We supply rotor heads and spare parts for model helicopters. Each blade grip needs a small thrust bearing that takes the blade's outward pull while the grip turns on its spindle to change pitch.

1. **Load.** Up to 450 N, always outward along the spindle. Other bearings in the grip take all side load.
2. **Motion and life.** The grip swings 10° either way, once per turn of the head, at 2,500 turns a minute. We need 500 flying hours at the full 450 N.
3. **Ease of turning.** The pitch servos are small. The bearing may resist with no more than 15 N·mm at 450 N.
4. **Spindle.** 5 mm diameter, h6. It lies level when the bearing is fitted. Its collar, 9 mm across, backs the bearing on one side.
5. **Seat in the grip.** 10 mm bore, E8. Its shoulder, with a 6 mm hole for the spindle, backs the bearing on the other side. The inside corners at collar and shoulder have radii of up to 0.15 mm.
6. **Height.** 3.88 to 4.00 mm. The spindle nut then takes out the axial play and leaves a light preload.
7. **Servicing.** Owners clean and regrease the bearing at a bench. It must come apart by hand, and no piece smaller than 5 mm across may come loose.
8. **Environment.** −20 to 80 °C. The grip keeps out dirt and rain, so the bearing needs no seal of its own.
9. **Quantity.** 500,000 bearings a year.

# The design

## What the blade asks of a 2.5 mm ring

The spindle is 5 mm and the seat 10 mm, so everything must fit in a ring 2.5 mm wide and 4 mm high. Three needs shape the layout: 450 N in one direction, no more than 15 N·mm of resistance, and 500 hours of small swings.

Each pitch cycle sweeps 4 × 10° = 40°, or 1/9 of a turn. At 2,500 cycles a minute that equals 278 turns a minute. In 500 hours it makes 8.3 million turns.

## Sliding, rollers or balls

I take the mean radius as 3.75 mm and greased steel friction as 0.1.

| Option | At 450 N | Verdict |
|---|---|---|
| Plain steel washers | 0.1 × 450 × 3.75 = 169 N·mm | Far too stiff |
| PTFE-faced washers, friction 0.05 | 84 N·mm | Too stiff |
| Radial ball bearing, 20° contact, nine 1.2 mm balls | 450 / 9 / sin 20° = 146 N a ball; such a ball bears about 61.6 × 1.2² = 89 N | Dents |
| Thrust rollers 1.5 mm long | End slip alone: 0.1 × 450 × 1.5 / 4 = 17 N·mm | Over the limit |
| Thrust balls in grooves | Spin slip: at most 3/8 × 0.1 × 450 × 0.48 = 8 N·mm | Chosen |

The last sum assumes contact across the whole groove, 0.48 mm to each side of its middle. The real contact is narrower.

The bearing is therefore a stack: a washer on the spindle, a ring of balls, and a washer in the grip. It carries thrust one way only, which is all the blade applies, and nothing fastens its three units together.

## Nine balls of 1/16 inch

The balls are 1.588 mm on a 7.5 mm pitch circle, midway between spindle and seat. Both the collar (out to 9 mm) and the shoulder (in to 6 mm) lie directly behind that circle, so the washers are squeezed and hardly bent.

- **Static rating, ISO 76:** 61.6 × 9 × 1.588² = 1,400 N, or 3.1 times the load.
- **Dynamic rating, ISO 281:** about 1,150 N, an estimate.
- **Life:** (1,150 / 450)³ = 16.7 million turns, or 1,000 hours.

Life rises with the square of the ball count and with ball diameter to the power 5.4, so small changes tell:

- Six balls give 1,000 × (6/9)² = 444 hours, too few.
- Twelve balls of 3/64 inch give 1,000 × (12/9)² × 0.75^5.4 = 376 hours, also too few.
- Balls of 5/64 inch widen the cage from 2.15 to 2.55 mm, more than the 2.5 mm ring.

Seven balls would just do, at 605 hours. Nine double the life asked for and still leave 1.07 mm of metal between the cage's holes, seven times its sheet thickness.

## The groove that carries and centres

A ball on a flat washer touches at a point. At 50 N a ball the pressure is (6 × 50 × 114,000² / (π³ × 0.794²))^(1/3), about 5,800 MPa. The limit for permanent dents is about 4,200 MPa, so the washers need grooves.

The groove radius is 0.84 mm, or 0.53 of the ball's diameter. I rate the bearing at 520 N to keep a margin; the estimated pressure there is 2,830 MPa on a true raceway, still to be tested.

The groove is 0.15 mm deep and 0.96 mm wide. Depth matters at fitting. On a level spindle the loose cage drops until its bore rests on the spindle, 0.175 mm down, and the balls sag about 0.02 mm more. They then touch the groove's edge at asin((0.48 − 0.20) / 0.794), about 20° of slope. Even friction of 0.2, twice the figure taken above, holds only up to 11°, so tightening the nut pushes the balls back to the bottom.

A much deeper groove would bring the washers together on the cage. At 0.15 mm their faces stand 1.588 − 2 × 0.15 = 1.288 mm apart.

## Two washers that are not interchangeable

One washer for both places would be simpler to stock. It would need a loose bore and a reduced outside: 5.3 and 9.8 mm. On the spindle it could then shift 0.15 mm, and its rim would reach 4.90 + 0.15 = 5.05 mm, beyond the seat wall at about 5.01 mm. It could rub.

So each washer has one guiding diameter and one clearance:

- **Shaft washer:** 5.0 mm bore (+0.012/+0.004), which is 0.004 to 0.020 mm loose on the h6 spindle, so the washer may sit 0.010 mm off centre. Its 9.8 mm outside still clears the seat by at least 0.1 mm a side. A bore of +0/−0.008 would centre it better but could be 0.008 mm tight. The pressure would then be 208,000 × 0.008 / 5 × (1 − (5 / 9.8)²) / 2 = 123 MPa, on π × 5 × (1.326 − 2 × 0.2) = 14.5 mm² of bore, and pulling the washer off would take about 0.1 × 123 MPa × 14.5 mm² = 178 N, too much for a hand.
- **Housing washer:** 10.0 mm outside (+0/−0.008). In an E8 seat it has 0.025 to 0.055 mm of play and centres itself on the balls. Its 5.3 mm bore clears the spindle by at least 0.12 mm a side.

Both are 1.326 mm thick, which makes the stack 2 × 1.326 + 1.288 = 3.94 mm. Edge radii of 0.2 mm clear the 0.15 mm corners.

The two look alike, so the shaft washer has three dots in its back, 0.5 mm wide and 0.1 mm deep. They sit on a 6 mm circle and reach out to 6.5 mm. The raceway begins at 6.54 mm, so no dot lies behind it.

## Keeping the balls together at the bench

A full ring of balls without a cage would rate higher, but the balls would rub one another and scatter when the bearing is opened. A flat plate cage would need a lip raised round every hole on both faces. I choose a pressed channel: all nine balls go in from its open side, and one ring-shaped closing stroke shuts both walls over them.

The holes are 1.5 mm and the closed mouth is 1.44 mm, so a 1.588 mm ball passes neither. The cage floats about 0.06 mm along the axis. At the end of that float it still clears either washer by about 0.12 mm, so it never carries thrust.

## Pieces and processes at 500,000 a year

| Piece | Material | Process | What the process asks |
|---|---|---|---|
| Shaft washer | Bearing steel 100Cr6 | Cold formed from wire with the groove coined in, hardened to about 61 HRC, ground, raceway lapped | Even section, shallow open groove, rounded edges, grinding stock; bore ground; dots coined in the back, 0.1 mm deeper than its grinding stock |
| Housing washer | Bearing steel 100Cr6 | The same | Outside ground; bore only clears, so it stays as hardened |
| Cage | Stainless steel 304, 0.15 mm strip | Blanked, flanged inside and outside, pierced, barrel polished, closed over the balls | One thickness, rounded bends, holes in the flat web |
| Balls, 9 | 100Cr6 | Bought, 1/16 inch | One lot per bearing, for equal size |
| Grease | Lithium, NLGI 2, −30 to 110 °C | Bought | About 0.4 mg in each raceway |

Turning the washers from 10 mm bar would lose a quarter of the metal to the bore alone, and more in parting off. Forming needs no parting cuts, and press tools pay at this number. The backs and guiding diameters are ground with the raceway as datum, so that they run true to it.

## Order of assembly

1. Lay the cage with its channel open.
2. Feed in nine balls from the open side and close both walls.
3. Place one washer of each kind in a nest and grease both raceways.
4. Add the ball set.

In the grip, the housing washer goes in with its back to the shoulder, then the ball set, then the shaft washer with its groove towards the balls. The nut takes out the play.

## Check against the brief

| Need | Verdict |
|---|---|
| 450 N outward | Met by calculation: static rating 1,400 N |
| 500 hours | To be tested; calculated 1,000 hours of rolling fatigue |
| 15 N·mm | To be tested; spin slip is below 8 N·mm, with rolling and cage drag to add |
| Spindle, seat, corners | Met: 5.0 mm bore, 10.0 mm outside, 0.2 mm edges |
| Height 3.88 to 4.00 mm | Met: 3.94 mm, in the middle of the tolerance |
| Comes apart, no small loose pieces | Met: three units, the smallest 9.65 mm across; the shaft washer is at least 0.004 mm loose on the spindle and the housing washer 0.025 mm in the seat |
| −20 to 80 °C | Met: grease works from −30 to 110 °C |
| 500,000 a year | Processes suit it; not costed |

Weak spots that stay open:

- **Short swings.** The cage moves half as far as the grip, so each ball rolls over the same 10° of groove and never reaches its neighbour's track. Grease may be pushed aside there and the steel may fret. The life test must use this motion.
- **Lapped raceways.** Waviness left in the groove raises the pressure directly, so each lot needs gauging.
- **The cage's inner wall.** A blank hole of about 3.9 mm is stretched to 5.93 mm at the closed lip, a ratio of 0.66. That is close to what 304 bears, so the press tool needs a try-out.
- **Mixed-up washers.** They differ by only 0.2 to 0.3 mm. Swapped, they rub on spindle and seat and can stiffen the pitch in flight, and a helicopter out of control can hurt someone. The owner's instructions must therefore say that the washer with three dots goes on the spindle, and that it must shake there far less than the other: it has at most 0.020 mm of play, the other at least 0.3 mm. The dots tell the washers apart but don't stop an owner who overlooks them. Before release, a shape must keep each washer out of the other's place. The buyer has still to be asked whether the collar or the seat may change for this.
- **Preload.** Without it the balls can sag and skid; the bearing depends on the nut.

design.py (build123d, millimetres) builds the pieces and their assembly, and ends with product, the parts list, where each made piece names the folder of its shop programs. Its other words: bodies: what moves as one, the first standing still; joints: a tree, each at 0 in the pose drawn; after: joints that move first; couples: gears, screws, belts and cables; order: each copy with the way it comes from, and how far; show: about six seconds of the product at work; stands: false if it is held, hung or bolted down; mounted: what a wall, door or bench holds; set: formed after fitting; hosted: borne by the machine named in part_of; planet: wheels on a carrier; part_of: the larger machine; yearly: how many are made in a year; spec: the ratings, loads, sizes and flows of such a product.

FILE: design.py
from math import cos, radians, sin

from build123d import *


# Washers
STACK = 3.94  # the middle of 4 +0/-0.12
SHAFT_D = 5.0  # shaft washer's bore, +0.012/+0.004, which slips by hand onto a 5 mm h6 shaft
SEAT_D = 10.0  # housing washer's outside, +0/-0.008, for a 10 mm E8 seat, in which it centres itself on the balls
SHAFT_WASHER_D = 9.8  # clears the seat
HOUSING_BORE = 5.3  # clears the shaft
EDGE_R = 0.2
GROOVE_R = 0.84  # raceway, 0.53 of the ball's diameter
GROOVE_DEPTH = 0.15  # takes in the balls of a cage that hangs on a level shaft
FILM = 0.02  # grease in each raceway
MARKS = 3  # dots in the shaft washer's back, which tell it from the housing washer
MARK_D = 0.5
MARK_DEPTH = 0.1
MARKS_D = 6.0  # the dots' circle, between the edge radius and the raceway

# Balls, 100Cr6: about 1150 N dynamic and 1400 N static (ISO 281, ISO 76)
THRUST = 520  # N, rated: 2830 MPa on true raceways, and under the limit of 4200 even at 0.02 of waviness
BALLS = 9
BALL_D = 1.588  # 1/16 inch
PITCH_D = 7.5
BALL_SPIN = PITCH_D / BALL_D / 2  # turns of a ball in its hole for one of the shaft
WASHER_T = (STACK - BALL_D) / 2 + GROOVE_DEPTH

# Cage, about the balls' centres: it floats 0.06 each way, and then still clears each washer by 0.1
SHEET = 0.15
CAGE_W = 2.15
CAGE_TOP = 0.47
POCKET_D = 1.5  # smaller than the ball
BEND_R = 0.15
KNEE = 0.09  # the walls run straight down to this far below the balls' equator
LIP = 0.4  # length of each wall below its knee before closing
LEAN = 35  # the lips are closed in so far, and keep the balls with play

LEFT = Vector(-5.6, 0.1)
RIGHT = Vector(5.6, 0)
CAGE_AT = Vector(-1.35, -6.15, 1.5)
TILT = 11
HEADING = 9
PHASE = 78

CENTRE = RIGHT + (0, 0, GROOVE_DEPTH - BALL_D / 2)
SWING = Vector(0, -8, 2.5)  # from the stack's centre to the line that the hand turns about
SHOW_TURN = 720


def washer(bore, outside, marked=False):
    """A ring with its raceway in the face z = 0."""
    with BuildPart() as part:
        with BuildSketch(Plane.XZ) as section:
            with Locations((bore / 2, 0)):
                Rectangle((outside - bore) / 2, WASHER_T, align=Align.MIN)
            fillet(section.vertices(), EDGE_R)
            # The raceway is lapped after hardening, not ground
            with Locations((PITCH_D / 2, GROOVE_DEPTH - GROOVE_R)):
                Circle(GROOVE_R, mode=Mode.SUBTRACT)
        revolve(axis=Axis.Z)
        if marked:
            with Locations((0, 0, WASHER_T)), PolarLocations(MARKS_D / 2, MARKS):
                Hole(MARK_D / 2, depth=MARK_DEPTH)
    return part.part


def make_shaft_washer():
    return washer(SHAFT_D, SHAFT_WASHER_D, marked=True)


def make_housing_washer():
    return washer(HOUSING_BORE, SEAT_D)


def make_cage(lean=LEAN):
    """A pressed channel, open downward, with a hole for each ball."""
    half = CAGE_W / 2 - SHEET
    lip = LIP - SHEET / 2 * radians(lean)
    corner, knee = (half, CAGE_TOP - SHEET), (half, -KNEE)
    edge = (half - lip * sin(radians(lean)), -KNEE - lip * cos(radians(lean)))
    wall = [corner, knee, edge] if lean else [corner, edge]
    inside = [(PITCH_D / 2 - r, z) for r, z in reversed(wall)] + [(PITCH_D / 2 + r, z) for r, z in wall]
    with BuildPart() as part:
        with BuildSketch(Plane.XZ):
            with BuildLine():
                FilletPolyline(*inside, radius=BEND_R)
                offset(amount=SHEET, side=Side.LEFT)
            make_face()
        revolve(axis=Axis.Z)
        with Locations((0, 0, CAGE_TOP)), PolarLocations(PITCH_D / 2, BALLS):
            Hole(POCKET_D / 2, depth=SHEET + BEND_R)
    return part.part


def make_ball():
    with BuildPart() as part:
        Sphere(BALL_D / 2)
    return part.part


def make_grease():
    """The film that lines a raceway."""
    with BuildPart() as part:
        with BuildSketch(Plane.XZ):
            with Locations((PITCH_D / 2, GROOVE_DEPTH - GROOVE_R)):
                Circle(GROOVE_R)
                Circle(GROOVE_R - FILM, mode=Mode.SUBTRACT)
            Rectangle(SEAT_D, WASHER_T, align=Align.MIN, mode=Mode.INTERSECT)
        revolve(axis=Axis.Z)
    return part.part


def stacking(name, on, moves, start, end, heading, angle):
    """A loose unit is lifted from start and turned over to end: its joint, the lift and the turn."""
    pivot = CENTRE + SWING.rotate(Axis.Z, heading)
    about = Vector(1, 0).rotate(Axis.Z, heading)
    lift = pivot + (end - pivot).rotate(Axis((0, 0, 0), about), -angle) - start
    joint = {"name": name, "type": "turn-slide", "on": on, "moves": moves, "loose": True,
             "at": pivot - lift, "axis": lift.normalized(), "about": about,
             "range": {"slide": [0, lift.length], "turn": [0, angle]}, "after": {f"{name}.slide": lift.length}}
    return joint, {f"{name}.slide": lift.length}, {f"{name}.turn": angle}


cage_place = Pos(CAGE_AT) * Rot(Z=HEADING) * Rot(X=TILT) * Rot(Z=PHASE)
pockets = {f"Ball-{n}": Plane(cage_place * place) for n, place in enumerate(PolarLocations(PITCH_D / 2, BALLS), 1)}

fit_cage, cage_lifted, cage_seated = stacking("fit cage", "housing film", "cage", CAGE_AT, CENTRE, HEADING, 180 - TILT)
fit_washer, washer_lifted, washer_seated = stacking("fit washer", "housing washer", "shaft film", LEFT, 2 * CENTRE - RIGHT, -90, 180)
fit_washer["after"] |= cage_lifted | cage_seated
stacked = fit_washer["after"] | washer_seated

if __name__ == "__main__":
    ball, grease = make_ball(), make_grease()
    assembly = Compound(children=[
        Pos(LEFT) * make_shaft_washer(),  # Shaft washer-1
        Pos(RIGHT) * make_housing_washer(),  # Housing washer-1
        cage_place * make_cage(),  # Cage-1
        *[pocket.location * ball for pocket in pockets.values()],  # Ball
        *[Pos(at) * grease for at in (LEFT, RIGHT)],  # Grease
    ])

product = {
    "name": "Thrust ball bearing 5 x 10 x 4",
    "yearly": 500000,
    "pieces": {
        "Shaft washer": {"folder": "shaft_washer", "material": "bearing steel 100Cr6", "finish": "ground steel"},
        "Housing washer": {"folder": "housing_washer", "material": "bearing steel 100Cr6", "finish": "ground steel"},
        "Cage": {"folder": "cage", "material": "stainless steel 304", "finish": "polished stainless steel", "set": True},
        "Ball": {"bought": f"BALL {BALL_D}"},
        "Grease": {"bought": "lithium grease NLGI 2, -30 to 110 C", "finish": "clear", "material": "grease", "grams": 0.0004},
    },
    "part_of": "model helicopter rotor head",
    "stands": False,
    "mounted": ["Housing washer-1"],
    "bodies": {"housing washer": ["Housing washer-1"], "housing film": ["Grease-2"], "cage": ["Cage-1"],
               "shaft film": ["Grease-1"], "shaft washer": ["Shaft washer-1"], **{name: [name] for name in pockets}},
    "joints": [
        fit_cage,
        fit_washer,
        # The machine's shaft carries the shaft washer; the cage clears it and is centred by the raceways
        {"name": "shaft", "type": "hinge", "on": "shaft film", "moves": "shaft washer", "at": LEFT, "axis": [0, 0, -1],
         "hosted": True, "after": stacked},
        {"name": "cage", "type": "hinge", "on": "housing washer", "moves": "housing film", "at": RIGHT, "axis": [0, 0, 1], "after": stacked},
        *[{"name": name, "type": "hinge", "on": "cage", "moves": name, "at": pocket.origin, "axis": pocket.x_dir}
          for name, pocket in pockets.items()],
    ],
    # Stacked and preloaded by the machine, the balls roll on both raceways and take the cage round at half the shaft's speed
    "couples": [
        {"follows": "cage", "drive": "shaft", "ratio": 0.5, "between": ["Ball-1", "Housing washer-1"], "friction": True, "planet": True},
        {"follows": "Ball-1", "drive": "shaft", "ratio": BALL_SPIN, "between": ["Ball-1", "Shaft washer-1"], "friction": True, "planet": True},
    ],
    "order": [
        {"group": "ball set", "steps": [{"put": ["Cage-1"]}, {"put": list(pockets), "from": -Plane(cage_place).z_dir, "travel": 3}]},
        *[{"put": [ring], "from": [0, 0, 1], "travel": 5} for ring in ("Housing washer-1", "Shaft washer-1")],
        # Both raceways are greased with the washers in their nest
        {"put": ["Grease-1", "Grease-2"], "from": [0, 0, -1], "travel": 2},
        {"put": ["@ball set"], "from": [0, 0, 1], "travel": 5},
    ],
    "show": [
        {"move": cage_lifted, "seconds": 0.7},
        {"move": cage_seated | washer_lifted, "seconds": 1.2},
        {"move": washer_seated, "seconds": 1.2},
        {"move": {"shaft": SHOW_TURN, **{name: SHOW_TURN * BALL_SPIN for name in list(pockets)[1:]}}, "seconds": 3, "steady": True},
    ],
    # The thrust presses on the shaft washer's back, and passes through the balls only when stacked
    "spec": {"grams": 1.35, "loads": [{"on": "Shaft washer-1", "newtons": THRUST, "way": [0, 0, -1]}]},
}
